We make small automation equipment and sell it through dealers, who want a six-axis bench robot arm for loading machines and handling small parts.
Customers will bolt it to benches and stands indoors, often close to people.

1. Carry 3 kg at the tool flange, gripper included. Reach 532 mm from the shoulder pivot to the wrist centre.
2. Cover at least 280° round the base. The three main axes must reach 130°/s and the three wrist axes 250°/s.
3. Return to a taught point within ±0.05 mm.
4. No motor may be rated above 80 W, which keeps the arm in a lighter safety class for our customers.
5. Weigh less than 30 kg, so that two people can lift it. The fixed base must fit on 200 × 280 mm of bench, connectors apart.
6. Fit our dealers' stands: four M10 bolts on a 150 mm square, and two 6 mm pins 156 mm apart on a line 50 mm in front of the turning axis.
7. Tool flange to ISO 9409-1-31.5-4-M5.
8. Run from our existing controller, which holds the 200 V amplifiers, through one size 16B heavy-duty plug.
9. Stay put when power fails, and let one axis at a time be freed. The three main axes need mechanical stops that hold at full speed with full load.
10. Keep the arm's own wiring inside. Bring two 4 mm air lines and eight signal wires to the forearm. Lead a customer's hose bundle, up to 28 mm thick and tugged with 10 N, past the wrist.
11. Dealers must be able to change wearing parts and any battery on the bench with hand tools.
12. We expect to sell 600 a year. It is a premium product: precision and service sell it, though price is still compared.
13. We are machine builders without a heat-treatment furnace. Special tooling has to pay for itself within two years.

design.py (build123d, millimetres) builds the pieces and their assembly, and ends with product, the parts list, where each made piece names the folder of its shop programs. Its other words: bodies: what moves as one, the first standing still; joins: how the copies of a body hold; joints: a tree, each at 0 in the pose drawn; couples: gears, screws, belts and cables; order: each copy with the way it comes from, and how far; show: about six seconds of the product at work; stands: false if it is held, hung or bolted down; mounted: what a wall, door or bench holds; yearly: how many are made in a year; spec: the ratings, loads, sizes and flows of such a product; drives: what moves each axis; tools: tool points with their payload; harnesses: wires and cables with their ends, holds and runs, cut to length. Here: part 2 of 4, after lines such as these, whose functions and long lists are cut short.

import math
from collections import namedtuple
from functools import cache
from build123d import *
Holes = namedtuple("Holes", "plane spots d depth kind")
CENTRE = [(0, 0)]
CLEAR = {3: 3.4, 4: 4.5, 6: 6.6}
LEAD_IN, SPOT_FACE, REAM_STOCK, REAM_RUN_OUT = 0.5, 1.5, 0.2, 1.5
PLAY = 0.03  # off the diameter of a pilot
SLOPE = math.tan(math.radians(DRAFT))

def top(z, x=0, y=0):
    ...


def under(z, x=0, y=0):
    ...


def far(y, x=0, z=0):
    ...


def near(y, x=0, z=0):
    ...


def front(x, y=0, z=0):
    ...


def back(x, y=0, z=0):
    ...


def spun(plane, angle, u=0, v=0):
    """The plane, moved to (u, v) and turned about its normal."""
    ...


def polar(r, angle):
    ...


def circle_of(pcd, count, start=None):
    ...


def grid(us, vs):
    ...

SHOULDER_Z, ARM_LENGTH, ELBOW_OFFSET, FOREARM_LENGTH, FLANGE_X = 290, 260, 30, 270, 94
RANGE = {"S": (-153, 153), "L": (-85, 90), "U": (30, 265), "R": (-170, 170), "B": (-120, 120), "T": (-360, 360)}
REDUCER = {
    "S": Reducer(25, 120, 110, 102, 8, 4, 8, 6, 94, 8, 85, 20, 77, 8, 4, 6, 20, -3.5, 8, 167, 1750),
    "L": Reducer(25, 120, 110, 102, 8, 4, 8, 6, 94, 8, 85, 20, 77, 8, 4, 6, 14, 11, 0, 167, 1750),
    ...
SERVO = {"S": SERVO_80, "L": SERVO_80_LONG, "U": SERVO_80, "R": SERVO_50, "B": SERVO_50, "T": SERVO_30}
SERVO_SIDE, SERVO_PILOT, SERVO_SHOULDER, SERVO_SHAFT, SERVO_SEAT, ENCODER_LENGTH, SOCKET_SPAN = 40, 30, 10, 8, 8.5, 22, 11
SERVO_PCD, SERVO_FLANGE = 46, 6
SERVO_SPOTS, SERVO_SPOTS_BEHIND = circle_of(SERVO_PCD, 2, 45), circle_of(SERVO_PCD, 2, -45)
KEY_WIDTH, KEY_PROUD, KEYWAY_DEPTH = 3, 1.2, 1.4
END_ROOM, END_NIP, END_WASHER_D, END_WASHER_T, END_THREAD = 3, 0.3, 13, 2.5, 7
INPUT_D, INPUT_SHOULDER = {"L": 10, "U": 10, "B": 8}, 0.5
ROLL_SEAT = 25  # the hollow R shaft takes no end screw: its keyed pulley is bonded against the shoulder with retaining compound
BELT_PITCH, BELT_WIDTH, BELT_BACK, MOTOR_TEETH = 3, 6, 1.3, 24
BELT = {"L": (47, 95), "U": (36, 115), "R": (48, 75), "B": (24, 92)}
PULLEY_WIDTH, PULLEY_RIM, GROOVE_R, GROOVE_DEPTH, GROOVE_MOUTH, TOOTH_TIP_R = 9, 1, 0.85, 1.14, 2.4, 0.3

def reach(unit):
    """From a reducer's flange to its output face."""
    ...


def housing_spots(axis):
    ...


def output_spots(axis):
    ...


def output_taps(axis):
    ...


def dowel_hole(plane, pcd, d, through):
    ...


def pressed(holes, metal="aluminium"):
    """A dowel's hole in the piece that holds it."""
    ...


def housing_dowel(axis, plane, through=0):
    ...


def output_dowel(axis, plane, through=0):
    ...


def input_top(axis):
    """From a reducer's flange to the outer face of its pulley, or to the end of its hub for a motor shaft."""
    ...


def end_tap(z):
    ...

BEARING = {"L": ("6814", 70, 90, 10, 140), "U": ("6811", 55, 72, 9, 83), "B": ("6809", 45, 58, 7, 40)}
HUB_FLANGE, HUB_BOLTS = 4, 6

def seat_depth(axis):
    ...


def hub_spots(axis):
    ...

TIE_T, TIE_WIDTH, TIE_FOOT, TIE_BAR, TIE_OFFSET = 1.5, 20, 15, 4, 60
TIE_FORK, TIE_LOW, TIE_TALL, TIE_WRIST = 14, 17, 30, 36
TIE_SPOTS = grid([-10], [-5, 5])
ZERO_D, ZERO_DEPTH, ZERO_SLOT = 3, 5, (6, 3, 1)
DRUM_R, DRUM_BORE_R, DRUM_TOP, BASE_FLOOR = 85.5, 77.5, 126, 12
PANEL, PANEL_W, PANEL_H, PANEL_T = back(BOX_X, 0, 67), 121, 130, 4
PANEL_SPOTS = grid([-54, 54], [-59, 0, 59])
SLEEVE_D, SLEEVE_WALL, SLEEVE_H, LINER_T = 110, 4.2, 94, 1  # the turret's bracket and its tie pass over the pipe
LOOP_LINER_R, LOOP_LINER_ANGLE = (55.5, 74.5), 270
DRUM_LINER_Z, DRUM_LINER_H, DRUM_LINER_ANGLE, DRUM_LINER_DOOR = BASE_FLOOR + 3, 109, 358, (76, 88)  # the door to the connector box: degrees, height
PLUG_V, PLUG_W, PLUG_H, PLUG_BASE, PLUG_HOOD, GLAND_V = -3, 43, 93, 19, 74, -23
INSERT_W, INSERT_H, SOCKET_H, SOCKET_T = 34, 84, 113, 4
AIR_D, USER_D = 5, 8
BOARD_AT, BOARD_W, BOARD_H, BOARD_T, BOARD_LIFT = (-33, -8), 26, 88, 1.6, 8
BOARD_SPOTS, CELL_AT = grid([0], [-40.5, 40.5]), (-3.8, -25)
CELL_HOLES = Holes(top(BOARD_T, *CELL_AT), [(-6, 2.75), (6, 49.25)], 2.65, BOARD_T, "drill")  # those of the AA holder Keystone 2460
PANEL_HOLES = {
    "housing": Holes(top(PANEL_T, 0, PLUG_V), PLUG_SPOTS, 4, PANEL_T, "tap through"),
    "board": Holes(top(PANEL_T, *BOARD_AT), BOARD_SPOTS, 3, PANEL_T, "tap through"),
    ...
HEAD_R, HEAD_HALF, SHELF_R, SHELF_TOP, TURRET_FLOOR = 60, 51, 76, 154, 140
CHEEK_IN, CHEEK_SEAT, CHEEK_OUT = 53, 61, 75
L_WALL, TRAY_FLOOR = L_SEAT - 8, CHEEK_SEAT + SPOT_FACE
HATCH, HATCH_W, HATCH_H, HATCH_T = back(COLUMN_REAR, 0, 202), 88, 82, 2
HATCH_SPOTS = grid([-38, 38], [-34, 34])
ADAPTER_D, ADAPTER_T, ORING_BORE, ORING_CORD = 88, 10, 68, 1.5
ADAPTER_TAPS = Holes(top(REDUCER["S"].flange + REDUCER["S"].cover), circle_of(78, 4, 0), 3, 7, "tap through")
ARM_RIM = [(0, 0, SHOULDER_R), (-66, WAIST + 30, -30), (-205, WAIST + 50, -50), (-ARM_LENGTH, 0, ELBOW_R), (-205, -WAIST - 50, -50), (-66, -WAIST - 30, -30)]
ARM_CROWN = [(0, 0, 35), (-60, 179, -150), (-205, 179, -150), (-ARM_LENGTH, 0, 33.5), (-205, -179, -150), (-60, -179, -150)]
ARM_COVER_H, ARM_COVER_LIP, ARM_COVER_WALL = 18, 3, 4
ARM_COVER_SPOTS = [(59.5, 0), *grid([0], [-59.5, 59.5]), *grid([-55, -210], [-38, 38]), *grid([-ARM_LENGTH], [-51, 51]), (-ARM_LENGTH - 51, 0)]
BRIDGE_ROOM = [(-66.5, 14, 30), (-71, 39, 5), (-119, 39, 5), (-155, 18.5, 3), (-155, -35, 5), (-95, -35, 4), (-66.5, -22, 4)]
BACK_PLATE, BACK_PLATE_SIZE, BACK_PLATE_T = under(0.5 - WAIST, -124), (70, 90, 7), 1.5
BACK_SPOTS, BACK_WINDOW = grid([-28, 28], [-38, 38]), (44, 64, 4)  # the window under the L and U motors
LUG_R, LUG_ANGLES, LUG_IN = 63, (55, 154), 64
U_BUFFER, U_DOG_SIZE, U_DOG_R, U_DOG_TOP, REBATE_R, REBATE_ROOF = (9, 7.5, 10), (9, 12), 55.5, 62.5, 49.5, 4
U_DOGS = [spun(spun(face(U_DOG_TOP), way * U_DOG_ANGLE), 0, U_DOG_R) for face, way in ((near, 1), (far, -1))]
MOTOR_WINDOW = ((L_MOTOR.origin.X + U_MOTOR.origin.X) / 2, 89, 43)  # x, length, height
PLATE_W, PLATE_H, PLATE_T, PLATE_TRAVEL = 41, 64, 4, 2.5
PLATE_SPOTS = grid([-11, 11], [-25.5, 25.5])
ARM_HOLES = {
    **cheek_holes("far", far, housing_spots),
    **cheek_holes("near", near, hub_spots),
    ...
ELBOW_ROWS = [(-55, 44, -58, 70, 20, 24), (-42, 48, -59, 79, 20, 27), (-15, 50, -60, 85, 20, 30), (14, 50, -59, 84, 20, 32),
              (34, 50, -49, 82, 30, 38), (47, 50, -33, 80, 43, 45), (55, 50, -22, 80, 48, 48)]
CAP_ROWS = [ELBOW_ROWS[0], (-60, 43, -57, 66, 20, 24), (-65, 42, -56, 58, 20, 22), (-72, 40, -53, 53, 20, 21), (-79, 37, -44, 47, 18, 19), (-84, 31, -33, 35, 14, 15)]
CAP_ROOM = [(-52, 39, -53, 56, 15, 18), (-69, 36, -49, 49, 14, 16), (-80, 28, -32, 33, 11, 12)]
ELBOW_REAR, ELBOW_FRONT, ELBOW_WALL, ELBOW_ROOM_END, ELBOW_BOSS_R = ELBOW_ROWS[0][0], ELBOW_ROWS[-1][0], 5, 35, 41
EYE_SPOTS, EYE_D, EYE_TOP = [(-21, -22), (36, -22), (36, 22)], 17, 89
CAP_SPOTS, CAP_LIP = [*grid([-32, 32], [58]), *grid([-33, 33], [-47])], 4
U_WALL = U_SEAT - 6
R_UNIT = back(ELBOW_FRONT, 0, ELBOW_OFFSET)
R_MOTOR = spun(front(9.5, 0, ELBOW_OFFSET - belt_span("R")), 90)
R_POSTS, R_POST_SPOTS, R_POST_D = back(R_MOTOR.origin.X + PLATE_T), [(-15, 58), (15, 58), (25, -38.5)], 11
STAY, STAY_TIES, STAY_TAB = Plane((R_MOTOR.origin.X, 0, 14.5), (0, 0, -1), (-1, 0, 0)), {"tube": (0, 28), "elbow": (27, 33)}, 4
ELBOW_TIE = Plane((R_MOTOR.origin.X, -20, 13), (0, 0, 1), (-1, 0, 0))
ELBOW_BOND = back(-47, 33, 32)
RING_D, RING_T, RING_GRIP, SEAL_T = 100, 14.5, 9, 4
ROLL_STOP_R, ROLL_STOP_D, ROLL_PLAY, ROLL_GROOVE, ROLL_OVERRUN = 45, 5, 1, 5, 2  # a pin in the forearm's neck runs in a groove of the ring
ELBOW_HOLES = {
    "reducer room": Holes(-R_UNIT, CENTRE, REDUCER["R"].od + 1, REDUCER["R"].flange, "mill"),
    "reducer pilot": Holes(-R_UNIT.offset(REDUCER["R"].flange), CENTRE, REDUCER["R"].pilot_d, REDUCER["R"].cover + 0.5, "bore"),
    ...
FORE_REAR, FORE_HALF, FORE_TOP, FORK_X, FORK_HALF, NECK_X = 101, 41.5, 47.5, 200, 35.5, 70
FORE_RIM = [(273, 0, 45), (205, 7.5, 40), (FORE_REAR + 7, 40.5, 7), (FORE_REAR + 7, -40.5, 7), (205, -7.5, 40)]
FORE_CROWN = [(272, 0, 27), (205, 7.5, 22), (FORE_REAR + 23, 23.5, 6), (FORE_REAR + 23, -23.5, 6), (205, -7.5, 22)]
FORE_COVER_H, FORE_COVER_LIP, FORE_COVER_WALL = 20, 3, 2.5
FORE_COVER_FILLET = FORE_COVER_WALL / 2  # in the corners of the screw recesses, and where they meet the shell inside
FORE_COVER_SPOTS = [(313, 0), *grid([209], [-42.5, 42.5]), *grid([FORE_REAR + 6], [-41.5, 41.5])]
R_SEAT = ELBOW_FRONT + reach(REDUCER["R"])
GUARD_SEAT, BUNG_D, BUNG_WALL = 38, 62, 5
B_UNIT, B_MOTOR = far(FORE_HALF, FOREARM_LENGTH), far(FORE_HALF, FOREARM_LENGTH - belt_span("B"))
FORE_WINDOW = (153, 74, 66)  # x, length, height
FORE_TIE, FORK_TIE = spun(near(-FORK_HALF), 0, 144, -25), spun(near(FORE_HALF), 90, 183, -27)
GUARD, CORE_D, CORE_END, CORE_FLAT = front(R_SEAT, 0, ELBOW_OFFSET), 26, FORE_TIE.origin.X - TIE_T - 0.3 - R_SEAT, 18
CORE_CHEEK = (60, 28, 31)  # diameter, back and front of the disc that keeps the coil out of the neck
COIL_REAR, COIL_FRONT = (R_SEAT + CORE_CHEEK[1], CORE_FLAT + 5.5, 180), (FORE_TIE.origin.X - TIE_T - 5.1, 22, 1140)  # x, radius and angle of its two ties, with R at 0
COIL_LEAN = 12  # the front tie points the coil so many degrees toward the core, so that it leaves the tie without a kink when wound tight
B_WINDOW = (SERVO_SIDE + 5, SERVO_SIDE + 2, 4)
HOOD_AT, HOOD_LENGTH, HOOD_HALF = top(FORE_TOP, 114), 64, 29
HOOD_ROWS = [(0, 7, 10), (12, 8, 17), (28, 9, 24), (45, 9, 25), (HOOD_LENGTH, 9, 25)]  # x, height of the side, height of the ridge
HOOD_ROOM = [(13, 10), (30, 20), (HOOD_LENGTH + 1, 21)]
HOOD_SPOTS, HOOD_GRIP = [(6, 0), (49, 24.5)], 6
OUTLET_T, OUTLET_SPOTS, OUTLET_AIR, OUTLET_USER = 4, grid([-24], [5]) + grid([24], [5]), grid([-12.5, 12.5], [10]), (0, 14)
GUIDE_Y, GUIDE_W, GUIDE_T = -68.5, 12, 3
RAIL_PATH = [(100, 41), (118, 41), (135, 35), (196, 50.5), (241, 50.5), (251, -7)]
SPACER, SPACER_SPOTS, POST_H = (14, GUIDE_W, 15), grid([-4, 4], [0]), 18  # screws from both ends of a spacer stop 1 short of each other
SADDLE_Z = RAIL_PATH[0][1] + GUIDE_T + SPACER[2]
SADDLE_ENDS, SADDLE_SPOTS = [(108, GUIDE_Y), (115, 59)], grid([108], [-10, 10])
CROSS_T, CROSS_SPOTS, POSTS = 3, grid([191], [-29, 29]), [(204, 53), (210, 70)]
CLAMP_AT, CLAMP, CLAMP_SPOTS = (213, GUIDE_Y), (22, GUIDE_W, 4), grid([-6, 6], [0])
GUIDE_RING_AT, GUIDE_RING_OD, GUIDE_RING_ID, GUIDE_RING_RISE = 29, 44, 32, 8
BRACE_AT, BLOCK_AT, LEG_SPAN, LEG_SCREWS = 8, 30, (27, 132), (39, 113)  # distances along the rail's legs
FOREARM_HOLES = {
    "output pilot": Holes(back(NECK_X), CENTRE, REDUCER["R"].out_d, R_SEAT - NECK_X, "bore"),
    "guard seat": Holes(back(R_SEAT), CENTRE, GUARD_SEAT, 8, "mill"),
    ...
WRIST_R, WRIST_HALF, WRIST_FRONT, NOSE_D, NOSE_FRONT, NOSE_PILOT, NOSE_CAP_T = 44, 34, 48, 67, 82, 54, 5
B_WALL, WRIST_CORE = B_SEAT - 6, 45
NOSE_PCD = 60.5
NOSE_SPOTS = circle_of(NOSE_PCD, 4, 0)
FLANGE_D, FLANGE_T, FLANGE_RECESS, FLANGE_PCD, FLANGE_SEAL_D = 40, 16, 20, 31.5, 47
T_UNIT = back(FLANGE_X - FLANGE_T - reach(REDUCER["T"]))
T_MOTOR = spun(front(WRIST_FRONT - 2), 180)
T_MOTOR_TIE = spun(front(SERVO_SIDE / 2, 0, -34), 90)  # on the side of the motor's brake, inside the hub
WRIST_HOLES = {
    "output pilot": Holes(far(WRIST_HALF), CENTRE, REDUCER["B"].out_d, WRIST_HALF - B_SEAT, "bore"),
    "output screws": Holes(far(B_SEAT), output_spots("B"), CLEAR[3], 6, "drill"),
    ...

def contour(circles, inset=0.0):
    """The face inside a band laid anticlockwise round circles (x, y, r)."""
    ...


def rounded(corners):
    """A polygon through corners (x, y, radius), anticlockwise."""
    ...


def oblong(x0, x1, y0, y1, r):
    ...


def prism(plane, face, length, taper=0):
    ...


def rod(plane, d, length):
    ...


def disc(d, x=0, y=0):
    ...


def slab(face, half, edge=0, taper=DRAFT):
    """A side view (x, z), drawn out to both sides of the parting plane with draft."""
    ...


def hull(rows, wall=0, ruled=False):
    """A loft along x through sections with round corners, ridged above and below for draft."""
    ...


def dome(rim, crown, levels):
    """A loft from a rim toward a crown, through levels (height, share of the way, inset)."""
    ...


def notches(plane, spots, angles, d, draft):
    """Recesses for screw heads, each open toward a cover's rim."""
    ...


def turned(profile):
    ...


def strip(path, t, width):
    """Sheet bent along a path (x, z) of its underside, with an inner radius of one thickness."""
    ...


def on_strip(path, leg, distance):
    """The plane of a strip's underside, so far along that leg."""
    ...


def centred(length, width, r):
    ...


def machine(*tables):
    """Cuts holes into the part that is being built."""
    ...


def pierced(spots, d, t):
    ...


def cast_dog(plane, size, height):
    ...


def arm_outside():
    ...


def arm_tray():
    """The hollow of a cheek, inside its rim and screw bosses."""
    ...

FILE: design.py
@cache
def arm_room():
    """The far cheek holds the belts, the near one the harness, and the bridge the L and U motors"""
    x, length, height = MOTOR_WINDOW
    with BuildSketch() as roofs:
        add(oblong(-70, 48, -70, 70, 0))
        Polygon((0, 0), (60, -50), (60, 50), align=None, mode=Mode.SUBTRACT)
        Circle(REDUCER["U"].od / 2 - 1.5, mode=Mode.SUBTRACT)
    with BuildPart() as part:
        add([prism(face(TRAY_FLOOR), arm_tray(), CHEEK_OUT - CHEEK_SEAT + 0.5) for face in (far, near)])
        add([prism(face(TRAY_FLOOR, -ARM_LENGTH), roofs.face(), LUG_IN + REBATE_ROOF - TRAY_FLOOR) for face in (far, near)], mode=Mode.SUBTRACT)
        add(slab(rounded(BRIDGE_ROOM), CHEEK_IN + 1, 2.5, 0))
        add(prism(far(-CHEEK_OUT, x), centred(length, height + 3, 9), CHEEK_OUT + CHEEK_IN + 1))
        add(prism(far(CHEEK_IN, x), centred(length - 4, height - 4, 5), CHEEK_OUT - CHEEK_IN))
    return part.part


def make_lower_arm():
    with BuildPart() as part:
        add(arm_outside())
        add(arm_room(), mode=Mode.SUBTRACT)
        machine(*ARM_HOLES.values())
    return part.part


ARM_COVER_HOLES = {"screws": pierced(ARM_COVER_SPOTS, CLEAR[4], ARM_COVER_LIP + 0.2)}


@cache
def arm_cover_outside():
    with BuildPart() as part:
        extrude(contour(ARM_RIM), ARM_COVER_LIP)
        add(dome(ARM_RIM, ARM_CROWN, [(ARM_COVER_LIP, 0, 0), (11.5, 0.45, 0), (ARM_COVER_H, 1, 0)]))
        add([prism(spun(ARM_COVER_HOLES["screws"].plane, 0, *spot), disc(11.4), ARM_COVER_H, -8) for spot in ARM_COVER_SPOTS], mode=Mode.SUBTRACT)
    return part.part


@cache
def arm_cover_room():
    with BuildPart() as part:
        add(dome(ARM_RIM, ARM_CROWN, [(-3, 0, 6), (7, 0.45, 3), (ARM_COVER_H - ARM_COVER_WALL, 1, 2)]))
        add([prism(top(-4, *spot), disc(16), ARM_COVER_H + 2, -8) for spot in ARM_COVER_SPOTS], mode=Mode.SUBTRACT)
    return part.part


def make_arm_cover():
    with BuildPart() as part:
        add(arm_cover_outside())
        add(arm_cover_room(), mode=Mode.SUBTRACT)
        machine(*ARM_COVER_HOLES.values())
    return part.part


def cap_lugs(x, length):
    return [rod(front(x, u * 1.18, v + math.copysign(6, v)), 26, length) for u, v in CAP_SPOTS]


@cache
def elbow_outside():
    with BuildPart() as part:
        add(hull(ELBOW_ROWS))
        add(slab(disc(2 * ELBOW_BOSS_R + 2), HEAD_HALF))
        add([prism(spun(top(EYE_TOP - 22), 90, *spot), disc(EYE_D + 3), 22, 4) for spot in EYE_SPOTS])
        fillet(part.edges(Select.NEW), 3)
        add(prism(-far(HEAD_HALF, 0, LUG_R), centred(15, 16, 3), 12, -5))  # pad for the zero pin
        add([cast_dog(dog, U_DOG_SIZE, U_DOG_TOP - HEAD_HALF + 4) for dog in U_DOGS])
    return part.part


@cache
def elbow_room():
    """Holds the R motor and its belt"""
    with BuildPart() as part:
        add(hull(ELBOW_ROWS, ELBOW_WALL))
        add(hull([(ELBOW_REAR + x, *ELBOW_ROWS[0][1:]) for x in (0, 12)], ELBOW_WALL - 1.5, True))  # blunts the edge of the opening
        split(bisect_by=back(ELBOW_ROOM_END))
        add([rod(far(U_WALL - SPOT_FACE), 2 * ELBOW_BOSS_R, 30), rod(near(HEAD_HALF - seat_depth("U") - 3), 2 * ELBOW_BOSS_R, 20)], mode=Mode.SUBTRACT)
        add(cap_lugs(ELBOW_REAR - 1, 13), mode=Mode.SUBTRACT)
        add([rod(far(HEAD_HALF - 11, 0, LUG_R), 12, 11), prism(-ELBOW_BOND, oblong(-15, 5.5, -6, 6, 5), 14)], mode=Mode.SUBTRACT)
        add([rod(top(EYE_TOP - 20, *spot), EYE_D - 4, 20) for spot in EYE_SPOTS], mode=Mode.SUBTRACT)
        add([rod(-spun(R_POSTS, 0, *spot), R_POST_D, 25) for spot in R_POST_SPOTS], mode=Mode.SUBTRACT)
        add(rod(R_UNIT, 52, ELBOW_FRONT - ELBOW_ROOM_END + 1))
    return part.part


def make_elbow_housing():
    with BuildPart() as part:
        add(elbow_outside())
        add(elbow_room(), mode=Mode.SUBTRACT)
        machine(*ELBOW_HOLES.values())
    return part.part


CAP_HOLES = {"screws": Holes(back(ELBOW_REAR - CAP_LIP), CAP_SPOTS, CLEAR[4], CAP_LIP, "drill")}


@cache
def elbow_cap_outside():
    with BuildPart() as part:
        add(hull(CAP_ROWS))
        add(notches(CAP_HOLES["screws"].plane, CAP_SPOTS, (135, 45, -135, -45), 9, 6), mode=Mode.SUBTRACT)
    return part.part


@cache
def elbow_cap_room():
    with BuildPart() as part:
        add(hull(CAP_ROOM, ruled=True))
        add([prism(front(ELBOW_REAR - 30, u * 1.18, v - 6), disc(38), 35, 2) for u, v in CAP_SPOTS if v < 0], mode=Mode.SUBTRACT)
    return part.part


def make_elbow_cap():
    with BuildPart() as part:
        add(elbow_cap_outside())
        add(elbow_cap_room(), mode=Mode.SUBTRACT)
        machine(*CAP_HOLES.values())
    return part.part


def forearm_fork():
    return slab(oblong(FORK_X, 345, -70, 70, 5), FORK_HALF)


@cache
def forearm_outside():
    neck = [(0, NECK_X, 0), (RING_D / 2, NECK_X, 0), (RING_D / 2, 88, 30), (43, FORE_REAR + 4, 0), (0, FORE_REAR + 4, 0)]
    beyond = oblong(FORE_REAR - 1.5, 340, -70, 70, 0)
    with BuildPart() as part:
        revolve(Plane((0, 0, 0), (0, 0, -1), (0, -1, 0)) * rounded(neck), Axis.X)
        add(slab(contour(FORE_RIM, -1), FORE_HALF))
        add([prism(face, beyond, 10) for face in (far(FORE_HALF), near(FORE_HALF))], mode=Mode.SUBTRACT)
        add(forearm_fork(), mode=Mode.SUBTRACT)
    return part.part


def forearm_windows():
    x, length, height = FORE_WINDOW
    return [(near(FORE_HALF, x), centred(length, height, 8)), (B_MOTOR, centred(B_WINDOW[0] - 4, B_WINDOW[1] - 4, 5))]


@cache
def forearm_room():
    """Holds the B motor; the opening in front lets a driver reach the screws of the R reducer"""
    with BuildPart() as part:
        add(slab(oblong(FORE_REAR + 5, FORK_X - BUNG_WALL, -41.5, 41.5, 9), FORK_HALF, 3, 0))
        add(front(0) * turned([(0, R_SEAT + 7.5), (43, R_SEAT + 7.5, 2), (43, 89), (FORK_HALF + 0.5, FORE_REAR - 5), (FORK_HALF + 0.5, FORE_REAR + 12), (FORK_HALF - 2, FORE_REAR + 20),
                               (0, FORE_REAR + 20)]))
        add(rod(front(FORK_X - 10), BUNG_D, 12))
        add([prism(plane.offset(-8), window, 8) for plane, window in forearm_windows()])
    return part.part


def make_forearm():
    with BuildPart() as part:
        add(forearm_outside())
        add(forearm_room(), mode=Mode.SUBTRACT)
        add(prism(top(FORE_TOP), oblong(FORE_REAR - 1.5, 340, -70, 70, 0), 10), mode=Mode.SUBTRACT)
        machine(*FOREARM_HOLES.values())
    return part.part


def hood_section(side, ridge):
    return rounded([(-HOOD_HALF, 0, 0), (HOOD_HALF, 0, 0), (HOOD_HALF - 0.5, side + 1, 4), (13, ridge, 14), (-13, ridge, 14), (0.5 - HOOD_HALF, side + 1, 4)])


HOOD_HOLES = {
    "screw seats": Holes(top(20), HOOD_SPOTS, 6.5, 20 - HOOD_GRIP, "mill"),
    "screws": pierced(HOOD_SPOTS, CLEAR[3], HOOD_GRIP),
    "plate": Holes(front(HOOD_LENGTH), OUTLET_SPOTS, 3, 7, "tap"),
}


@cache
def hood_outside():
    with BuildPart() as part:
        loft([front(x) * hood_section(side, ridge) for x, side, ridge in HOOD_ROWS])
        split(bisect_by=Plane((0.1, 0, 0), z_dir=(1, 0, -3 * SLOPE)))
    return part.part


def hood_room():
    with BuildPart() as part:
        loft([front(x) * rounded([(-20, -3, 0), (20, -3, 0), (19.3, h * 0.55, 2), (10, h, 8), (-10, h, 8), (-19.3, h * 0.55, 2)]) for x, h in HOOD_ROOM], ruled=True)
    return part.part


def make_outlet_hood():
    with BuildPart() as part:
        add(hood_outside())
        add(hood_room(), mode=Mode.SUBTRACT)
        machine(*HOOD_HOLES.values())
    return part.part


@cache
def wrist_outside():
    with BuildPart() as part:
        add(slab(disc(2 * WRIST_R), WRIST_HALF, 3))
        add(rod(front(0), NOSE_D, WRIST_FRONT))
        add(slab(oblong(20, WRIST_FRONT + 8, 10, NOSE_D / 2 + 1, 0), 21, 3))  # the shoulders over the nose
        split(bisect_by=back(WRIST_FRONT))
    return part.part


@cache
def wrist_room():
    """Holds the T motor"""
    with BuildPart() as part:
        add(slab(disc(2 * WRIST_R - 11), B_WALL - SPOT_FACE, 3, 0))
        add(rod(front(20), WRIST_CORE, WRIST_FRONT - 25))
    return part.part


def make_wrist_body():
    with BuildPart() as part:
        add(wrist_outside())
        add(wrist_room(), mode=Mode.SUBTRACT)
        machine(*WRIST_HOLES.values())
    return part.part


# ---------------------------------------------------------------- moulded cover


def cover_notches(d, z):
    return notches(top(z), FORE_COVER_SPOTS, (0, -90, 90, -135, 135), d, 14)


@cache
def forearm_cover_outside():
    with BuildPart() as part:
        add(dome(FORE_RIM, FORE_CROWN, [(0, 0, 0.2), (8, 0.1, 0.2), (15.5, 0.48, 0.2), (FORE_COVER_H, 1, 0.2)]))
        add([notch.fillet(FORE_COVER_FILLET, notch.faces().sort_by(Axis.Z)[0].edges()) for notch in cover_notches(11, FORE_COVER_LIP)], mode=Mode.SUBTRACT)
        machine(Holes(top(FORE_COVER_LIP), FORE_COVER_SPOTS, CLEAR[4], FORE_COVER_LIP, "drill"))
    return part.part


@cache
def forearm_cover_room():
    with BuildPart() as part:
        add(dome(FORE_RIM, FORE_CROWN, [(-1, 0, 2.6), (7, 0.1, 2.5), (13.7, 0.48, 1.9), (FORE_COVER_H - FORE_COVER_WALL, 1, 0.8)]))
        add(cover_notches(13, -2), mode=Mode.SUBTRACT)
        fillet([e for e in part.edges(Select.NEW) if e.center().Z > 0], FORE_COVER_FILLET)
    return part.part


def make_forearm_cover():
    with BuildPart() as part:
        add(forearm_cover_outside())
        add(forearm_cover_room(), mode=Mode.SUBTRACT)
    return part.part


# ---------------------------------------------------------------- turned pieces


HUB_REACH = {"L": CHEEK_SEAT - HEAD_HALF, "U": CHEEK_SEAT - HEAD_HALF, "B": FORE_HALF - WRIST_HALF}
# The spirals of the harness glide above the hubs' screws: those of B are sunk in a thicker flange, and those of U lie under an acetal ring,
# whose rim keeps the spiral off the bosses of cheek and cover
HUB_GLIDE, HEAD_ROOM, GLIDE_SPIGOT, GLIDE_RIM, GLIDE_MOUTH = 8.5, (6.5, 3.2), (60, 3), (39.5, 41, 9.5), 10


def hub_profile(axis):
    """z = 0 is the face that bears on the cheek; the spigot carries the bearing's inner ring"""
    unit, (_, bore, _, width, _) = REDUCER[axis], BEARING[axis]
    pilot, spigot, inside, shoulder = (unit.pilot_d - PLAY) / 2, bore / 2 + 0.005, bore / 2 - 3, -HUB_REACH[axis]
    rim, (seat, depth) = unit.od / 2, GLIDE_SPIGOT
    face = {"L": [(rim, HUB_FLANGE), (inside, HUB_FLANGE, 2)], "B": [(rim, HUB_GLIDE, 1), (inside, HUB_GLIDE, 2)],
            "U": [(rim, HUB_FLANGE), (seat / 2, HUB_FLANGE, LEAD_IN), (seat / 2, HUB_FLANGE - depth), (inside, HUB_FLANGE - depth, LEAD_IN)]}[axis]
    return [(inside, shoulder - width, 1), (spigot, shoulder - width, LEAD_IN), (spigot, shoulder), (bore / 2 + 1.5, shoulder),
            (bore / 2 + 1.5, 0.5 - unit.pilot), (pilot, 0.5 - unit.pilot, LEAD_IN), (pilot, 0), (rim, 0), *face]


def hub_holes(axis):
    holes = {"screw holes": pierced(hub_spots(axis), CLEAR[REDUCER[axis].screw], HUB_FLANGE)}
    if axis == "B":
        for k, (u, v) in enumerate(hub_spots(axis), 1):  # open to the rim, so that no thin edge stands under the spiral
            outward = spun(top(HUB_GLIDE), math.degrees(math.atan2(v, u)), u, v)
            holes[f"head room {k}"] = Holes(outward, [(HEAD_ROOM[0] / 2, 0)], (2 * HEAD_ROOM[0], HEAD_ROOM[0], 3), HUB_GLIDE - HUB_FLANGE, "window")
        holes["room for the cover's boss"] = Holes(top(HUB_GLIDE), [(FORE_COVER_SPOTS[0][0] - FOREARM_LENGTH, 0)], 20, HUB_GLIDE - 2, "mill")
    return holes


def make_hub(axis):
    with BuildPart() as part:
        add(turned(hub_profile(axis)))
        machine(*hub_holes(axis).values())
    return part.part


GLIDE_T, GLIDE_BORE, GLIDE_D = HUB_GLIDE - HUB_FLANGE, 51, REDUCER["U"].od
GLIDE_TOP = GLIDE_T + GLIDE_RIM[2]
GLIDE_PROFILE = [(GLIDE_BORE / 2, GLIDE_T, 3), (GLIDE_BORE / 2, 0.3 - GLIDE_SPIGOT[1]), (GLIDE_SPIGOT[0] / 2 + 0.045, 0.3 - GLIDE_SPIGOT[1], LEAD_IN), (GLIDE_SPIGOT[0] / 2 + 0.045, 0),
                 (GLIDE_D / 2, 0), (GLIDE_D / 2, GLIDE_T, LEAD_IN), (GLIDE_RIM[1], GLIDE_T), (GLIDE_RIM[1], GLIDE_TOP, 0.3), (GLIDE_RIM[0], GLIDE_TOP, LEAD_IN), (GLIDE_RIM[0], GLIDE_T)]
GLIDE_HOLES = {
    "head room": Holes(under(0), [polar(GLIDE_D / 2 - 1, math.degrees(math.atan2(v, u))) for u, v in hub_spots("U")], 10.5, HEAD_ROOM[1], "mill"),
    "mouth": Holes(top(GLIDE_TOP), [(GLIDE_MOUTH + 20, 0)], (40, 100, 7), GLIDE_RIM[2], "window"),
}


def make_glide_ring():
    with BuildPart() as part:
        add(turned(GLIDE_PROFILE))
        machine(*GLIDE_HOLES.values())
    return part.part


ADAPTER_PILOT = 64
ADAPTER_PROFILE = [(SERVO_PILOT / 2, ADAPTER_T, LEAD_IN), (SERVO_PILOT / 2, -2), ((ADAPTER_PILOT - PLAY) / 2, -2, LEAD_IN), ((ADAPTER_PILOT - PLAY) / 2, 0),
                   (ADAPTER_D / 2, 0), (ADAPTER_D / 2, ADAPTER_T, LEAD_IN)]
ADAPTER_HOLES = {
    "motor screws": Holes(top(ADAPTER_T), SERVO_SPOTS, 4, 7.1, "tap"),
    "reducer screws": pierced(ADAPTER_TAPS.spots, CLEAR[3], ADAPTER_T),
}


def make_motor_adapter():
    with BuildPart() as part:
        add(turned(ADAPTER_PROFILE))
        machine(*ADAPTER_HOLES.values())
    return part.part


RING_LAND, RING_RELIEF = REDUCER["R"].od / 2, 0.5  # it bears on the reducer's flange alone, and stands off the casting
RING_PROFILE = [(REDUCER["R"].pilot_d / 2, RING_T, 0.3), (REDUCER["R"].pilot_d / 2, 0, LEAD_IN), (RING_LAND - RING_RELIEF, 0), (RING_LAND, RING_RELIEF),
                (RING_D / 2, RING_RELIEF, LEAD_IN), (RING_D / 2, RING_T, LEAD_IN)]
RING_HOLES = {
    "head room": Holes(top(RING_T), housing_spots("R"), 6, RING_T - RING_GRIP, "mill"),
    "screws": pierced(housing_spots("R"), CLEAR[3], RING_GRIP),
    "dowel": housing_dowel("R", top(RING_T), RING_T),
    "zero": Holes(spun(top(RING_T), -90), [(RING_D / 2 + 1, 0)], ZERO_SLOT, ZERO_DEPTH, "window"),
}


def roll_groove():
    """Its two ends stop the R axis"""
    half = RANGE["R"][1] + ROLL_OVERRUN
    with BuildSketch() as groove:
        SlotArc(Edge.make_three_point_arc(*[polar(ROLL_STOP_R, 90 + a) for a in (-half, 0, half)]), ROLL_STOP_D + ROLL_PLAY)
    return groove.face()


def make_roll_ring():
    with BuildPart() as part:
        add(turned(RING_PROFILE))
        add(prism(top(RING_T - ROLL_GROOVE), roll_groove(), ROLL_GROOVE), mode=Mode.SUBTRACT)
        machine(*RING_HOLES.values())
    return part.part


# The guard tube keeps the harness off the R input shaft, and lets it out through a gap behind the cheek of its core.
# The forearm turns on its journal; the stay behind and the coil bracket in front hold it lengthwise
GUARD_D, GUARD_BORE, GUARD_LENGTH, GUARD_JOURNAL, GUARD_WEB = 18, 15, 66, (GUARD_SEAT - 0.3, 6), 9
GUARD_PROFILE = [(GUARD_BORE / 2, CORE_END, LEAD_IN), (GUARD_BORE / 2, -GUARD_LENGTH, 0.8), (GUARD_D / 2, -GUARD_LENGTH, 0.3), (GUARD_D / 2, 1), (GUARD_JOURNAL[0] / 2, 1, LEAD_IN),
                 (GUARD_JOURNAL[0] / 2, CORE_CHEEK[1]), *[(CORE_CHEEK[0] / 2, z, 1) for z in CORE_CHEEK[1:]], (CORE_D / 2, CORE_CHEEK[2]), (CORE_D / 2, CORE_END, 1)]
GUARD_HOLES = {
    "flat": Holes(back(-CORE_CHEEK[0] / 2, 0, CORE_CHEEK[1]), CENTRE, (CORE_CHEEK[0], 14, 6), CORE_CHEEK[0] / 2 - CORE_FLAT, "window"),
    "gap": Holes(back(-GUARD_SEAT / 2, 0, (GUARD_JOURNAL[1] + CORE_CHEEK[1]) / 2), CENTRE, (GUARD_SEAT + 12, CORE_CHEEK[1] - GUARD_JOURNAL[1], 6), GUARD_SEAT / 2 + GUARD_WEB, "window"),
    "tie slot": Holes(back(-CORE_D / 2, 0, CORE_CHEEK[2] + 2.5), CENTRE, (10, 4.5, 2), 8, "window"),
    "notches": Holes(under(-GUARD_LENGTH), CENTRE, (STAY_TAB, GUARD_D + 6, 1.5), STAY.origin.X + GUARD_LENGTH - R_SEAT + 0.2, "window"),
    "way for the key of a U screw": Holes(under(-GUARD_LENGTH), CENTRE, (GUARD_D + 10, 9, 3), 9.5, "window"),
}


def make_guard_tube():
    with BuildPart() as part:
        add(turned(GUARD_PROFILE))
        machine(*GUARD_HOLES.values())
    return part.part

NOSE_SEAT = T_UNIT.origin.X - REDUCER["T"].flange
NOSE_FLOOR = NOSE_SEAT - REDUCER["T"].cover - 0.5
NOSE_BORE = REDUCER["T"].od + 2
NOSE_PROFILE = [(NOSE_BORE / 2, NOSE_FRONT, LEAD_IN), (NOSE_BORE / 2, NOSE_SEAT), (REDUCER["T"].pilot_d / 2, NOSE_SEAT, LEAD_IN), (REDUCER["T"].pilot_d / 2, NOSE_FLOOR),
                (SERVO_PILOT / 2, NOSE_FLOOR), (SERVO_PILOT / 2, T_MOTOR.origin.X, LEAD_IN), ((NOSE_PILOT - PLAY) / 2, T_MOTOR.origin.X, LEAD_IN),
                ((NOSE_PILOT - PLAY) / 2, WRIST_FRONT), (NOSE_D / 2, WRIST_FRONT), (NOSE_D / 2, NOSE_FRONT, LEAD_IN)]
NOSE_HOLES = {
    "reducer screws": Holes(under(T_MOTOR.origin.X), circle_of(REDUCER["T"].pcd, 4, 0), 3, NOSE_SEAT - T_MOTOR.origin.X, "tap through"),
    "motor screws": Holes(under(T_MOTOR.origin.X), SERVO_SPOTS_BEHIND, 4, 7.5, "tap"),
    "reducer dowel": pressed(housing_dowel("T", spun(under(T_MOTOR.origin.X), -135), NOSE_SEAT - T_MOTOR.origin.X)),
    "wrist dowel": pressed(dowel_hole(spun(under(WRIST_FRONT), -45), NOSE_PCD, 3, 0)),
    "screws, front": Holes(top(NOSE_FRONT), NOSE_SPOTS, CLEAR[3], 18, "drill"),
    "screws, rear": Holes(under(WRIST_FRONT), NOSE_SPOTS, CLEAR[3], 18, "drill"),
}


def make_wrist_nose():
    with BuildPart() as part:
        add(turned(NOSE_PROFILE))
        machine(*NOSE_HOLES.values())
    return part.part


NOSE_CAP_PROFILE = [(FLANGE_SEAL_D / 2, NOSE_CAP_T, LEAD_IN), (FLANGE_SEAL_D / 2, 0.5), (FLANGE_D / 2 + 1, 0.5), (FLANGE_D / 2 + 1, -2), ((NOSE_BORE - PLAY) / 2, -2, LEAD_IN),
                    ((NOSE_BORE - PLAY) / 2, 0), (NOSE_D / 2, 0, LEAD_IN), (NOSE_D / 2, NOSE_CAP_T, LEAD_IN)]
NOSE_CAP_HOLES = {
    "head room": Holes(top(NOSE_CAP_T), NOSE_SPOTS, 8, 3, "mill"),
    "screws": pierced(NOSE_SPOTS, CLEAR[3], NOSE_CAP_T - 3),
    "zero": Holes(top(NOSE_CAP_T), [polar(NOSE_PCD / 2, 45)], ZERO_D, NOSE_CAP_T, "ream"),
}


def make_nose_cap():
    with BuildPart() as part:
        add(turned(NOSE_CAP_PROFILE))
        machine(*NOSE_CAP_HOLES.values())
    return part.part


FLANGE_FLOOR = 5
FLANGE_PROFILE = [(FLANGE_RECESS / 2, FLANGE_T, LEAD_IN), (FLANGE_RECESS / 2, FLANGE_FLOOR), (3, FLANGE_FLOOR), (3, 0), (REDUCER["T"].out_d / 2, 0),
                  (REDUCER["T"].out_d / 2, -2, LEAD_IN), (FLANGE_D / 2 - 0.01, -2, LEAD_IN), (FLANGE_D / 2 - 0.01, FLANGE_T, LEAD_IN)]
FLANGE_HOLES = {
    "tool screws": Holes(top(FLANGE_T), circle_of(FLANGE_PCD, 4), 5, 8, "tap"),
    "tool pin": Holes(top(FLANGE_T), [(FLANGE_PCD / 2, 0)], 5, 7, "ream blind"),
    "output screws": pierced(output_spots("T"), CLEAR[3], FLANGE_FLOOR),
    "output dowel": pressed(output_dowel("T", spun(top(FLANGE_FLOOR), 180), FLANGE_FLOOR), "steel"),
}


def make_tool_flange():
    with BuildPart() as part:
        add(turned(FLANGE_PROFILE))
        machine(*FLANGE_HOLES.values())
    return part.part


# ---------------------------------------------------------------- sheet pieces


def make_connector_plate():
    with BuildPart() as part:
        with BuildSketch():
            RectangleRounded(PANEL_W, PANEL_H, 4)
            with Locations((0, PLUG_V)):
                RectangleRounded(INSERT_W + 1, INSERT_H + 2, 2, mode=Mode.SUBTRACT)
        extrude(amount=PANEL_T)
        machine(pierced(PANEL_SPOTS, CLEAR[4], PANEL_T), *PANEL_HOLES.values())
    return part.part


def make_turret_plate():
    with BuildPart() as part:
        with BuildSketch():
            RectangleRounded(HATCH_W, HATCH_H, 5)
        extrude(amount=HATCH_T)
        machine(pierced(HATCH_SPOTS, CLEAR[4], HATCH_T))
    return part.part


def make_arm_plate():
    with BuildPart() as part:
        with BuildSketch():
            RectangleRounded(*BACK_PLATE_SIZE)
        extrude(amount=BACK_PLATE_T)
        machine(pierced(BACK_SPOTS, CLEAR[4], BACK_PLATE_T))
    return part.part


def make_pedestal_sleeve():
    with BuildPart() as part:
        with BuildSketch():
            Circle(SLEEVE_D / 2)
            Circle(SLEEVE_D / 2 - SLEEVE_WALL, mode=Mode.SUBTRACT)
        extrude(amount=SLEEVE_H)
    return part.part


def make_loop_liner():
    with BuildPart() as part:
        revolve(Plane.XZ.rotated((0, 0, -LOOP_LINER_ANGLE / 2)) * oblong(*LOOP_LINER_R, 0, LINER_T, 0), Axis.Z, LOOP_LINER_ANGLE)
    return part.part


def make_drum_liner():
    door, sill = DRUM_LINER_DOOR
    with BuildPart() as part:
        for angle, z in ((360 - door, 0), (DRUM_LINER_ANGLE, sill)):
            revolve(Plane.XZ.rotated((0, 0, -angle / 2)) * oblong(DRUM_BORE_R - LINER_T, DRUM_BORE_R, z, DRUM_LINER_H, 0), Axis.Z, angle)
    return part.part


OUTLET_TAPS = [Holes(top(OUTLET_T), OUTLET_AIR, AIR_D, OUTLET_T, "tap through"), Holes(top(OUTLET_T), [OUTLET_USER], USER_D, OUTLET_T, "tap through")]


def make_outlet_plate():
    with BuildPart() as part:
        extrude(hood_section(*HOOD_ROWS[-1][1:]), OUTLET_T)
        machine(pierced(OUTLET_SPOTS, CLEAR[3], OUTLET_T), *OUTLET_TAPS)
    return part.part


PLATE_TAPS = Holes(top(PLATE_T), circle_of(SERVO_PCD, 4), 4, PLATE_T, "tap through")


def make_motor_plate():
    """Its slots set the belt's tension"""
    with BuildPart() as part:
        with BuildSketch():
            RectangleRounded(PLATE_W, PLATE_H, 6)
            with Locations(*PLATE_SPOTS):
                SlotOverall(CLEAR[4] + PLATE_TRAVEL, CLEAR[4], mode=Mode.SUBTRACT)
        extrude(amount=PLATE_T)
        machine(pierced(CENTRE, SERVO_PILOT + 0.5, PLATE_T), PLATE_TAPS)
    return part.part


def moved(plane, holes):
    return holes._replace(plane=Plane(plane.location * holes.plane.location))


R_BRACKET = front(R_MOTOR.origin.X)
R_BRACKET_TAPS = [Holes(top(PLATE_T, 0, R_MOTOR.origin.Z), SERVO_SPOTS_BEHIND, 4, PLATE_T, "tap through"),
                  moved(Plane(R_BRACKET.location.inverse()), Holes(ELBOW_TIE, TIE_SPOTS, 3, PLATE_T, "tap through"))]


def make_roll_motor_bracket():
    """Its slots set the belt's tension, with a spring balance hooked in its window"""
    with BuildPart() as part:
        with BuildSketch():
            add(rounded([(22, -49, 4), (22, 64.5, 7), (-21, 64.5, 6), (-31.5, 10, 10), (-31.5, -43, 6), (-18, -49, 6)]))
            with Locations(*[(-u, v) for u, v in R_POST_SPOTS]):
                SlotOverall(CLEAR[4] + PLATE_TRAVEL, CLEAR[4], rotation=90, mode=Mode.SUBTRACT)
            with Locations((0, ELBOW_OFFSET)):
                RectangleRounded(32, 38, 6, mode=Mode.SUBTRACT)
        extrude(amount=PLATE_T)
        machine(pierced([(0, R_MOTOR.origin.Z)], SERVO_PILOT + 0.5, PLATE_T), *R_BRACKET_TAPS)
    return part.part


def tie_path(height):
    return [(-TIE_FOOT, 0), (0, 0), (0, height)]


def make_tie_bracket(height):
    """The harness is tied to the bar over its window."""
    with BuildPart() as part:
        add(strip(tie_path(height), TIE_T, TIE_WIDTH))
        with BuildSketch(back(0, 0, height - TIE_BAR - 2)):
            RectangleRounded(10, 4, 1)
        extrude(amount=TIE_T, mode=Mode.SUBTRACT)
        machine(pierced(TIE_SPOTS, CLEAR[3], TIE_T))
    return part.part


STAY_PATH = [(-50, 0), (0, 0), (0, 8)]


def make_tube_stay():
    """The two tabs in its eye engage the notches of the guard tube"""
    shelf = [(-21, 8, 0), (21, 8, 0), (29, 24, 3), (29, 39, 2), (12, 39, 3), (-9, 33, 3)]
    with BuildPart() as part:
        add([strip(STAY_PATH, TIE_T, 42), prism(front(-TIE_T), rounded(shelf), TIE_T)])
        with BuildSketch(front(-TIE_T)):
            with Locations(*[(u + side, v) for u, v in STAY_TIES.values() for side in (-3.5, 3.5)][:3]):
                RectangleRounded(3, 6, 1)
        extrude(amount=TIE_T, mode=Mode.SUBTRACT)
        with BuildSketch(top(0, STAY.origin.Z - ELBOW_OFFSET)):
            Circle(GUARD_D / 2 + 0.1)
            with Locations(*grid([-GUARD_D / 2, GUARD_D / 2], [0])):
                Rectangle(GUARD_D - GUARD_BORE - 0.6, STAY_TAB - 0.2, mode=Mode.SUBTRACT)
        extrude(amount=TIE_T, mode=Mode.SUBTRACT)
        machine(pierced([(STAY.origin.Z - v, u) for u, v in R_POST_SPOTS[:2]], 4.3, TIE_T))
    return part.part


def make_coil_bracket():
    """The front end of the roll coil is tied through its two slots"""
    y, half, (_, r, angle) = -FORE_TIE.origin.Z, TIE_WIDTH / 2, COIL_FRONT
    with BuildPart() as part:
        add(strip(tie_path(TIE_FORK), TIE_T, TIE_WIDTH))
        add(prism(front(-TIE_T), rounded([(-half, 8.5, 0), (y + 18, 8.5, 6), (y + 30, 18, 4), (y + 30, 32, 4), (y, FORK_HALF + 14, 12), (-half, TIE_FORK, 0)]), TIE_T))
        with BuildSketch(spun(spun(back(0, y, FORK_HALF), -90 - angle), COIL_LEAN, r)):
            with Locations(*grid([-3.5, 3.5], [0])):
                RectangleRounded(3, 6, 1)
        extrude(amount=TIE_T, mode=Mode.SUBTRACT)
        machine(pierced(TIE_SPOTS, CLEAR[3], TIE_T))
    return part.part


COIL_R, COIL_ANGLE, COIL_BAND, COIL_START = 14, 240, 8, -2


def wrist_bracket_stem():
    slot = TIE_WRIST - COIL_BAND
    with BuildPart() as part:
        add(strip(tie_path(TIE_WRIST), TIE_T, TIE_WIDTH))
        add([prism(front(-TIE_T), cut, TIE_T) for cut in (oblong(-TIE_WIDTH, 3, slot - 3, slot, 1), oblong(-TIE_WIDTH, COIL_START, slot - 1, TIE_WRIST, 0))], mode=Mode.SUBTRACT)
        machine(pierced(TIE_SPOTS, CLEAR[3], TIE_T))
    return part.part


def coil_section():
    return near(-COIL_START) * oblong(-TIE_T, 0, TIE_WRIST - COIL_BAND, TIE_WRIST, 0)


def make_wrist_bracket():
    """Its bar is rolled to a drum about the B axis, on which the harness winds"""
    with BuildPart() as part:
        add(wrist_bracket_stem())
        revolve(coil_section(), Axis((-COIL_R, COIL_START, 0), (0, 0, -1)), COIL_ANGLE)
    return part.part


OFFSET_DRUM, OFFSET_EDGE = 5, 13  # heights above the foot: where the drum starts, and the arm's free edge


def offset_bracket_stem():
    with BuildPart() as part:
        add(strip(tie_path(OFFSET_EDGE), TIE_T, TIE_WIDTH))
        add(prism(front(-TIE_T), rounded([(0, OFFSET_DRUM, 0), (0, OFFSET_EDGE, 0), (-TIE_OFFSET, OFFSET_EDGE, 2), (-TIE_OFFSET, OFFSET_DRUM, 0)]), TIE_T))
        with BuildSketch(back(0, COIL_BAND - 2 - TIE_OFFSET, (OFFSET_DRUM + OFFSET_EDGE) / 2)):
            RectangleRounded(3, 3.5, 1)
        extrude(amount=TIE_T, mode=Mode.SUBTRACT)
        machine(pierced(TIE_SPOTS, CLEAR[3], TIE_T))
    return part.part


def offset_section():
    return under(OFFSET_DRUM) * oblong(-TIE_T, 0, TIE_OFFSET - COIL_BAND, TIE_OFFSET, 0)


def make_offset_bracket():
    """Its end is rolled to a drum round the U axis, on which the harness winds"""
    with BuildPart() as part:
        add(offset_bracket_stem())
        revolve(offset_section(), Axis((-COIL_R, 0, OFFSET_DRUM), (0, 1, 0)), COIL_ANGLE)
    return part.part


EARTH_TAB_T, NUMBER_PLATE, RATING_PLATE = 1, (41, 57, 1.5), (33, 100, 0.5)


def make_earth_tab():
    with BuildPart() as part:
        extrude(contour([(0, 0, 6.5), (12, 0, 4.5)]), EARTH_TAB_T)
        machine(pierced(CENTRE, CLEAR[6], EARTH_TAB_T))
    return part.part


def make_tag(width, height, t):
    with BuildPart() as part:
        with BuildSketch():
            RectangleRounded(width, height, 3)
        extrude(amount=t)
    return part.part


def make_battery_board():
    with BuildPart() as part:
        with BuildSketch():
            Rectangle(BOARD_W, BOARD_H)
        extrude(amount=BOARD_T)
        machine(pierced(BOARD_SPOTS, 3.2, BOARD_T), CELL_HOLES)
    return part.part


# ---------------------------------------------------------------- hose guide


def under_rail(leg, distance, layers):
    point = on_strip(RAIL_PATH, leg, distance).offset(-layers * GUIDE_T).origin
    return point.X, point.Z


LEG_PATH = [under_rail(4, d, 1) for d in LEG_SPAN]
LEG_PATH.append(tuple(p + q for p, q in zip(LEG_PATH[-1], polar(10, GUIDE_RING_RISE))))
BRACE_PATH = [under_rail(2, BRACE_AT - 6, 1), under_rail(2, BRACE_AT + 11, 1), under_rail(4, LEG_SCREWS[1] - 9, 2), under_rail(4, LEG_SCREWS[1] + 6, 2)]


def rail_hole(leg, distance, layers, kind, spots=CENTRE):
    return Holes(-on_strip(RAIL_PATH, leg, distance).offset(-layers * GUIDE_T), spots, CLEAR[3] if kind == "drill" else 3, GUIDE_T, kind)


RAIL_TAPS = {"brace": rail_hole(2, BRACE_AT, 0, "tap through"), "leg": rail_hole(4, LEG_SCREWS[0], 0, "tap through")}
LEG_TAP = rail_hole(4, LEG_SCREWS[1], 1, "tap through")
CROSS_TAPS = Holes(top(CROSS_T, *CLAMP_AT), CLAMP_SPOTS, 3, CROSS_T, "tap through")


def make_guide_rail():
    with BuildPart() as part:
        add(strip(RAIL_PATH, GUIDE_T, GUIDE_W))
        machine(rail_hole(0, SADDLE_ENDS[0][0] - RAIL_PATH[0][0], 0, "drill", SPACER_SPOTS), rail_hole(2, BLOCK_AT, 0, "drill", SPACER_SPOTS),
                rail_hole(3, CLAMP_AT[0] - RAIL_PATH[3][0], 0, "drill", CLAMP_SPOTS), *RAIL_TAPS.values())
    return part.part


def make_guide_ring():
    ring = on_strip(LEG_PATH, 1, GUIDE_RING_AT)
    with BuildPart() as part:
        add(strip(LEG_PATH, GUIDE_T, GUIDE_W))
        with BuildSketch(ring):
            Circle(GUIDE_RING_OD / 2)
            Circle(GUIDE_RING_ID / 2, mode=Mode.SUBTRACT)
        extrude(amount=GUIDE_T)
        machine(rail_hole(4, LEG_SCREWS[0], 1, "drill"), LEG_TAP)
    return part.part


def make_guide_brace():
    with BuildPart() as part:
        add(strip(BRACE_PATH, GUIDE_T, GUIDE_W))
        machine(rail_hole(2, BRACE_AT, 1, "drill"), rail_hole(4, LEG_SCREWS[1], 2, "drill"))
    return part.part


def make_guide_saddle():
    (xa, ya), (xb, yb) = SADDLE_ENDS
    length, width = SPACER[0] / 2 + 1, GUIDE_W / 2
    plan = [(xa - length, ya - width, 2), (xa + length, ya - width, 2), (xa + 5, 10, 150), (xb + length + 2, yb + width, 2), (xb - length, yb + width, 2), (xa - length, 15, 100)]
    with BuildPart() as part:
        extrude(rounded(plan), GUIDE_T)
        machine(pierced([(x + u, y) for x, y in SADDLE_ENDS for u, _ in SPACER_SPOTS] + SADDLE_SPOTS, CLEAR[3], GUIDE_T))
    return part.part


def make_cross_plate():
    """Open between the cheeks, where the wrist nose swings up"""
    plan = [(185, -36, 4), (201, -75, 2), (225, -75, 2), (225, -36, 3), (197, -30, 5), (197, 30, 5), (221, 36, 3), (219, 78, 2), (201, 78, 2), (185, 36, 4)]
    with BuildPart() as part:
        extrude(rounded(plan), CROSS_T)
        machine(pierced([(x + u, y) for x, y in POSTS for u, _ in SPACER_SPOTS] + CROSS_SPOTS, CLEAR[3], CROSS_T), CROSS_TAPS)
    return part.part


def block_taps(height):
    return Holes(top(height), SPACER_SPOTS, 3, height, "tap through")


SADDLE_FOOT = (10, 30, SADDLE_Z - FORE_TOP)
BLOCKS = {
    "spacer": (SPACER, block_taps(SPACER[2])),
    "post": ((*SPACER[:2], POST_H), block_taps(POST_H)),
    "foot": (SADDLE_FOOT, pierced([(0, y) for _, y in SADDLE_SPOTS], CLEAR[3], SADDLE_FOOT[2])),
    "clamp": (CLAMP, pierced(CLAMP_SPOTS, CLEAR[3], CLAMP[2])),
}


def make_block(kind):
    size, holes = BLOCKS[kind]
    with BuildPart() as part:
        Box(*size, align=(Align.CENTER, Align.CENTER, Align.MIN))
        machine(holes)
    return part.part


# ---------------------------------------------------------------- bought units


def reducer_inside(unit):
    """Radius of the teeth, height of the roller race and underside of the wave generator's cam."""
    return min(unit.size * 1.27, unit.out_d / 2 - 3), unit.flange - 5.5, unit.floor + 0.5 - reach(unit)


def make_reducer_housing(axis):
    """Outer ring of the crossed roller bearing, with the flexspline. Under a pulley it has a cover with the input bearing; under a motor it is open."""
    unit = REDUCER[axis]
    gear, race, cam = reducer_inside(unit)
    shaft, pilot, ring, lid = unit.shaft_d / 2 + 0.04, (unit.pilot_d - PLAY) / 2, unit.out_d / 2 + 0.03, unit.flange + unit.cover
    mouth = [(shaft, lid), (shaft, unit.flange - 1), (gear - 0.8, unit.flange - 1)] if axis in BELT else [(gear - 0.8, lid, LEAD_IN)]
    with BuildPart() as part:
        add(turned([*mouth, (gear - 0.8, cam), (gear, cam), (gear, unit.flange - 2), (ring, unit.flange - 2),
                    (ring, race + 1.5), (ring + 1.5, race), (ring, race - 1.5), (ring, -unit.pilot), (pilot, -unit.pilot, LEAD_IN), (pilot, 0), (unit.od / 2, 0),
                    (unit.od / 2, unit.flange), (pilot, unit.flange), (pilot, lid, LEAD_IN)]))
        machine(pierced(housing_spots(axis), CLEAR[unit.screw], unit.flange), housing_dowel(axis, top(unit.flange), unit.flange)._replace(kind="long"))
        if axis == "S":
            machine(ADAPTER_TAPS, Holes(top(lid), CENTRE, ADAPTER_PILOT, 2.5, "bore"))
            with BuildSketch(top(lid)):
                Circle(ORING_BORE / 2 + 2)
                Circle(ORING_BORE / 2, mode=Mode.SUBTRACT)
            extrude(amount=-0.8 * ORING_CORD, mode=Mode.SUBTRACT)
    return part.part


def make_reducer_output(axis):
    """Circular spline, with the inner ring of the crossed roller bearing."""
    unit = REDUCER[axis]
    gear, race, cam = reducer_inside(unit)
    r, inside = (unit.out_d - PLAY) / 2, unit.shaft_d / 2 + 0.04 if axis == "R" else 0
    with BuildPart() as part:
        add(turned([(inside, -reach(unit)), (r, -reach(unit), LEAD_IN), (r, race - 1.5), (r + 1.5, race), (r, race + 1.5), (r, unit.flange - 2.5),
                    (gear + 0.05, unit.flange - 2.5), (gear + 0.05, cam - 0.5), (inside, cam - 0.5)]))
        machine(output_taps(axis), output_dowel(axis, under(-reach(unit)))._replace(kind="long"))
    return part.part


def shaft_key(d, end, seat):
    """The key comes fitted in its shaft, and is drawn as one with it"""
    return prism(top(end - seat + 0.3), oblong(d / 2 - 1, d / 2 + KEY_PROUD, -KEY_WIDTH / 2, KEY_WIDTH / 2, 0), seat - 0.6)


def keyed_bore(face, d, length=40):
    return [rod(-face, d, length), prism(-face, oblong(0, d / 2 + KEYWAY_DEPTH, -KEY_WIDTH / 2, KEY_WIDTH / 2, 0), length)]


def recessed_bore(shaft_end, d):
    """With room for the end washer, which bears on the hub and not on the shaft."""
    floor = shaft_end.offset(END_NIP)
    return [*keyed_bore(floor, d), rod(floor, END_WASHER_D + 0.5, 40)]


def make_wave_generator(axis):
    """The cam with its thin bearing, on an input shaft or on an Oldham hub that the motor's shaft carries."""
    unit = REDUCER[axis]
    gear, _, cam = reducer_inside(unit)
    r, end, start = unit.shaft_d / 2 - 0.01, input_top(axis), 0.5 - reach(unit) if axis == "R" else cam - 0.4
    foot = [(unit.bore / 2, start), (r, start), (r, cam)] if axis in BELT else [(unit.bore / 2, cam)]  # a hub on a motor's shaft stands clear of the output's floor
    tip = [(r, end, 0.3), (unit.bore / 2, end)]
    if axis in INPUT_D:
        shoulder, end, seat = end - unit.shaft + INPUT_SHOULDER, end - END_ROOM, INPUT_D[axis] / 2 - 0.005
    elif axis in BELT:
        shoulder, seat = end - PULLEY_WIDTH, ROLL_SEAT / 2 - 0.02
    if axis in BELT:
        tip = [(r, shoulder), (seat, shoulder), (seat, end, 0.3), (unit.bore / 2, end)]
    with BuildPart() as part:
        add(turned([*foot, (gear - 0.85, cam, 0.3), (gear - 0.85, cam + 6), (r + 2, cam + 6), (r + 2, unit.flange - 1.1),
                    (r, unit.flange - 1.1), *tip]))
        if axis in INPUT_D:
            add(shaft_key(INPUT_D[axis], end, end - shoulder))
            machine(end_tap(end))
        elif axis in BELT:
            add(shaft_key(ROLL_SEAT, end, PULLEY_WIDTH))
        else:
            add(recessed_bore(under(end - SERVO_SEAT), SERVO_SHAFT), mode=Mode.SUBTRACT)
    return part.part


def servo_section(inset=0):
    with BuildSketch() as section:
        Rectangle(SERVO_SIDE - inset, SERVO_SIDE - inset)
        chamfer(section.vertices(), 7)
        with Locations(*SERVO_SPOTS_BEHIND):
            Circle(4, mode=Mode.SUBTRACT)
    return section.face()


def servo_sockets(servo):
    """Mouths of the power and brake socket, and of the encoder socket."""
    face = under(-servo.length - 2) if servo.watts == 80 else spun(front(SERVO_SIDE / 2 + 2, 0, 14 - servo.length), 90)
    return [spun(face, 0, 0, way * SOCKET_SPAN / 2) for way in (1, -1)]


def stator_length(servo):
    return servo.length - ENCODER_LENGTH - servo.brake


def make_servo_stator(servo):
    length = stator_length(servo)
    with BuildPart() as part:
        with BuildSketch():
            RectangleRounded(SERVO_SIDE, SERVO_SIDE, 4.5)
        extrude(amount=-SERVO_FLANGE)
        add([prism(under(0), servo_section(), length), rod(Plane.XY, SERVO_PILOT - PLAY, 2.5)])
        machine(Holes(top(0), SERVO_SPOTS, CLEAR[4], SERVO_FLANGE, "drill"))
        machine(Holes(top(3), CENTRE, SERVO_SHOULDER + 0.06, length + 3, "drill"), Holes(top(-7), CENTRE, 19, length - 11, "mill"))
    return part.part


def make_servo_rotor(servo):
    r, seat, shoulder, length = SERVO_SHOULDER / 2 - 0.01, SERVO_SHAFT / 2 - 0.005, servo.shaft - SERVO_SEAT, stator_length(servo)
    with BuildPart() as part:
        add(turned([(0, 10 - servo.length), (r, 10 - servo.length), (r, -length - 5), (14, -length - 5), (14, -length - 2), (r, -length - 2), (r, 4.1 - length), (9, 4.1 - length),
                    (9, -7.1), (r, -7.1), (r, shoulder), (seat, shoulder), (seat, servo.shaft, 0.3), (0, servo.shaft)]))
        add(shaft_key(SERVO_SHAFT, servo.shaft, SERVO_SEAT))
        machine(end_tap(servo.shaft))
    return part.part


BRAKE_TAPS = Holes(T_MOTOR_TIE, TIE_SPOTS, 3, 6, "tap")


def make_servo_brake(servo):
    face = -stator_length(servo)
    with BuildPart() as part:
        add(prism(under(face), servo_section(), servo.brake))
        machine(Holes(top(face), CENTRE, 30, 5.2, "mill"), Holes(top(face), CENTRE, SERVO_SHOULDER + 1, servo.brake, "drill"))
        if servo is SERVO["T"]:
            machine(BRAKE_TAPS)
    return part.part


def make_servo_encoder(servo):
    face = ENCODER_LENGTH - servo.length
    with BuildPart() as part:
        add(prism(under(face), servo_section(1), ENCODER_LENGTH))
        add([prism(-mouth, oblong(-6.5, 6.5, -4.5, 4.5, 1), 4) for mouth in servo_sockets(servo)])
        machine(Holes(top(face), CENTRE, 26, 14, "mill"))
    return part.part


def pulley_radius(teeth):
    return teeth * BELT_PITCH / math.tau - 0.38


def pulley_teeth(teeth):
    """The 3GT form: round grooves that flare into rounded tips."""
    r = pulley_radius(teeth)
    groove = [(r - TOOTH_TIP_R, -GROOVE_MOUTH / 2, TOOTH_TIP_R), (r - GROOVE_DEPTH + GROOVE_R, 0, -GROOVE_R), (r - TOOTH_TIP_R, GROOVE_MOUTH / 2, TOOTH_TIP_R)]
    return contour([(*polar(at, 360 * k / teeth + math.degrees(side / at)), size) for k in range(teeth) for at, side, size in groove])


def make_motor_pulley():
    """Its two rims guide the belt. z = 0 is a pulley's outer face."""
    with BuildPart() as part:
        add(prism(under(0), pulley_teeth(MOTOR_TEETH), PULLEY_WIDTH))
        add([rod(under(-z), 2 * pulley_radius(MOTOR_TEETH) + 4, PULLEY_RIM) for z in (0, PULLEY_WIDTH - PULLEY_RIM)])
        add(rod(under(0), 2 * SERVO_SHAFT, END_ROOM + SERVO_SEAT))
        add(recessed_bore(top(-END_ROOM), SERVO_SHAFT), mode=Mode.SUBTRACT)
    return part.part


def make_driven_pulley(axis):
    with BuildPart() as part:
        add(prism(under(0), pulley_teeth(BELT[axis][0]), REDUCER[axis].shaft - INPUT_SHOULDER if axis in INPUT_D else PULLEY_WIDTH))
        add(recessed_bore(top(-END_ROOM), INPUT_D[axis]) if axis in INPUT_D else keyed_bore(top(0), ROLL_SEAT), mode=Mode.SUBTRACT)
    return part.part


def make_end_washer():
    head, bore = HEADS["ISO10642", 3][0] / 2, CLEAR[3] / 2
    return turned([(bore, 0), (END_WASHER_D / 2, 0, 0.3), (END_WASHER_D / 2, END_WASHER_T), (head, END_WASHER_T), (bore, END_WASHER_T - head + bore)])


def make_dowel(d, length):
    return turned([(0, 0), (d / 2, 0, d / 10), (d / 2, length, d / 10), (0, length)])


def make_buffer(length, t, height, r=0):
    """y = 0 is the face that is bonded, and z = 0 its top."""
    with BuildPart() as part:
        add(prism(top(-height, 0, t / 2), centred(length, t, r), height))
    return part.part
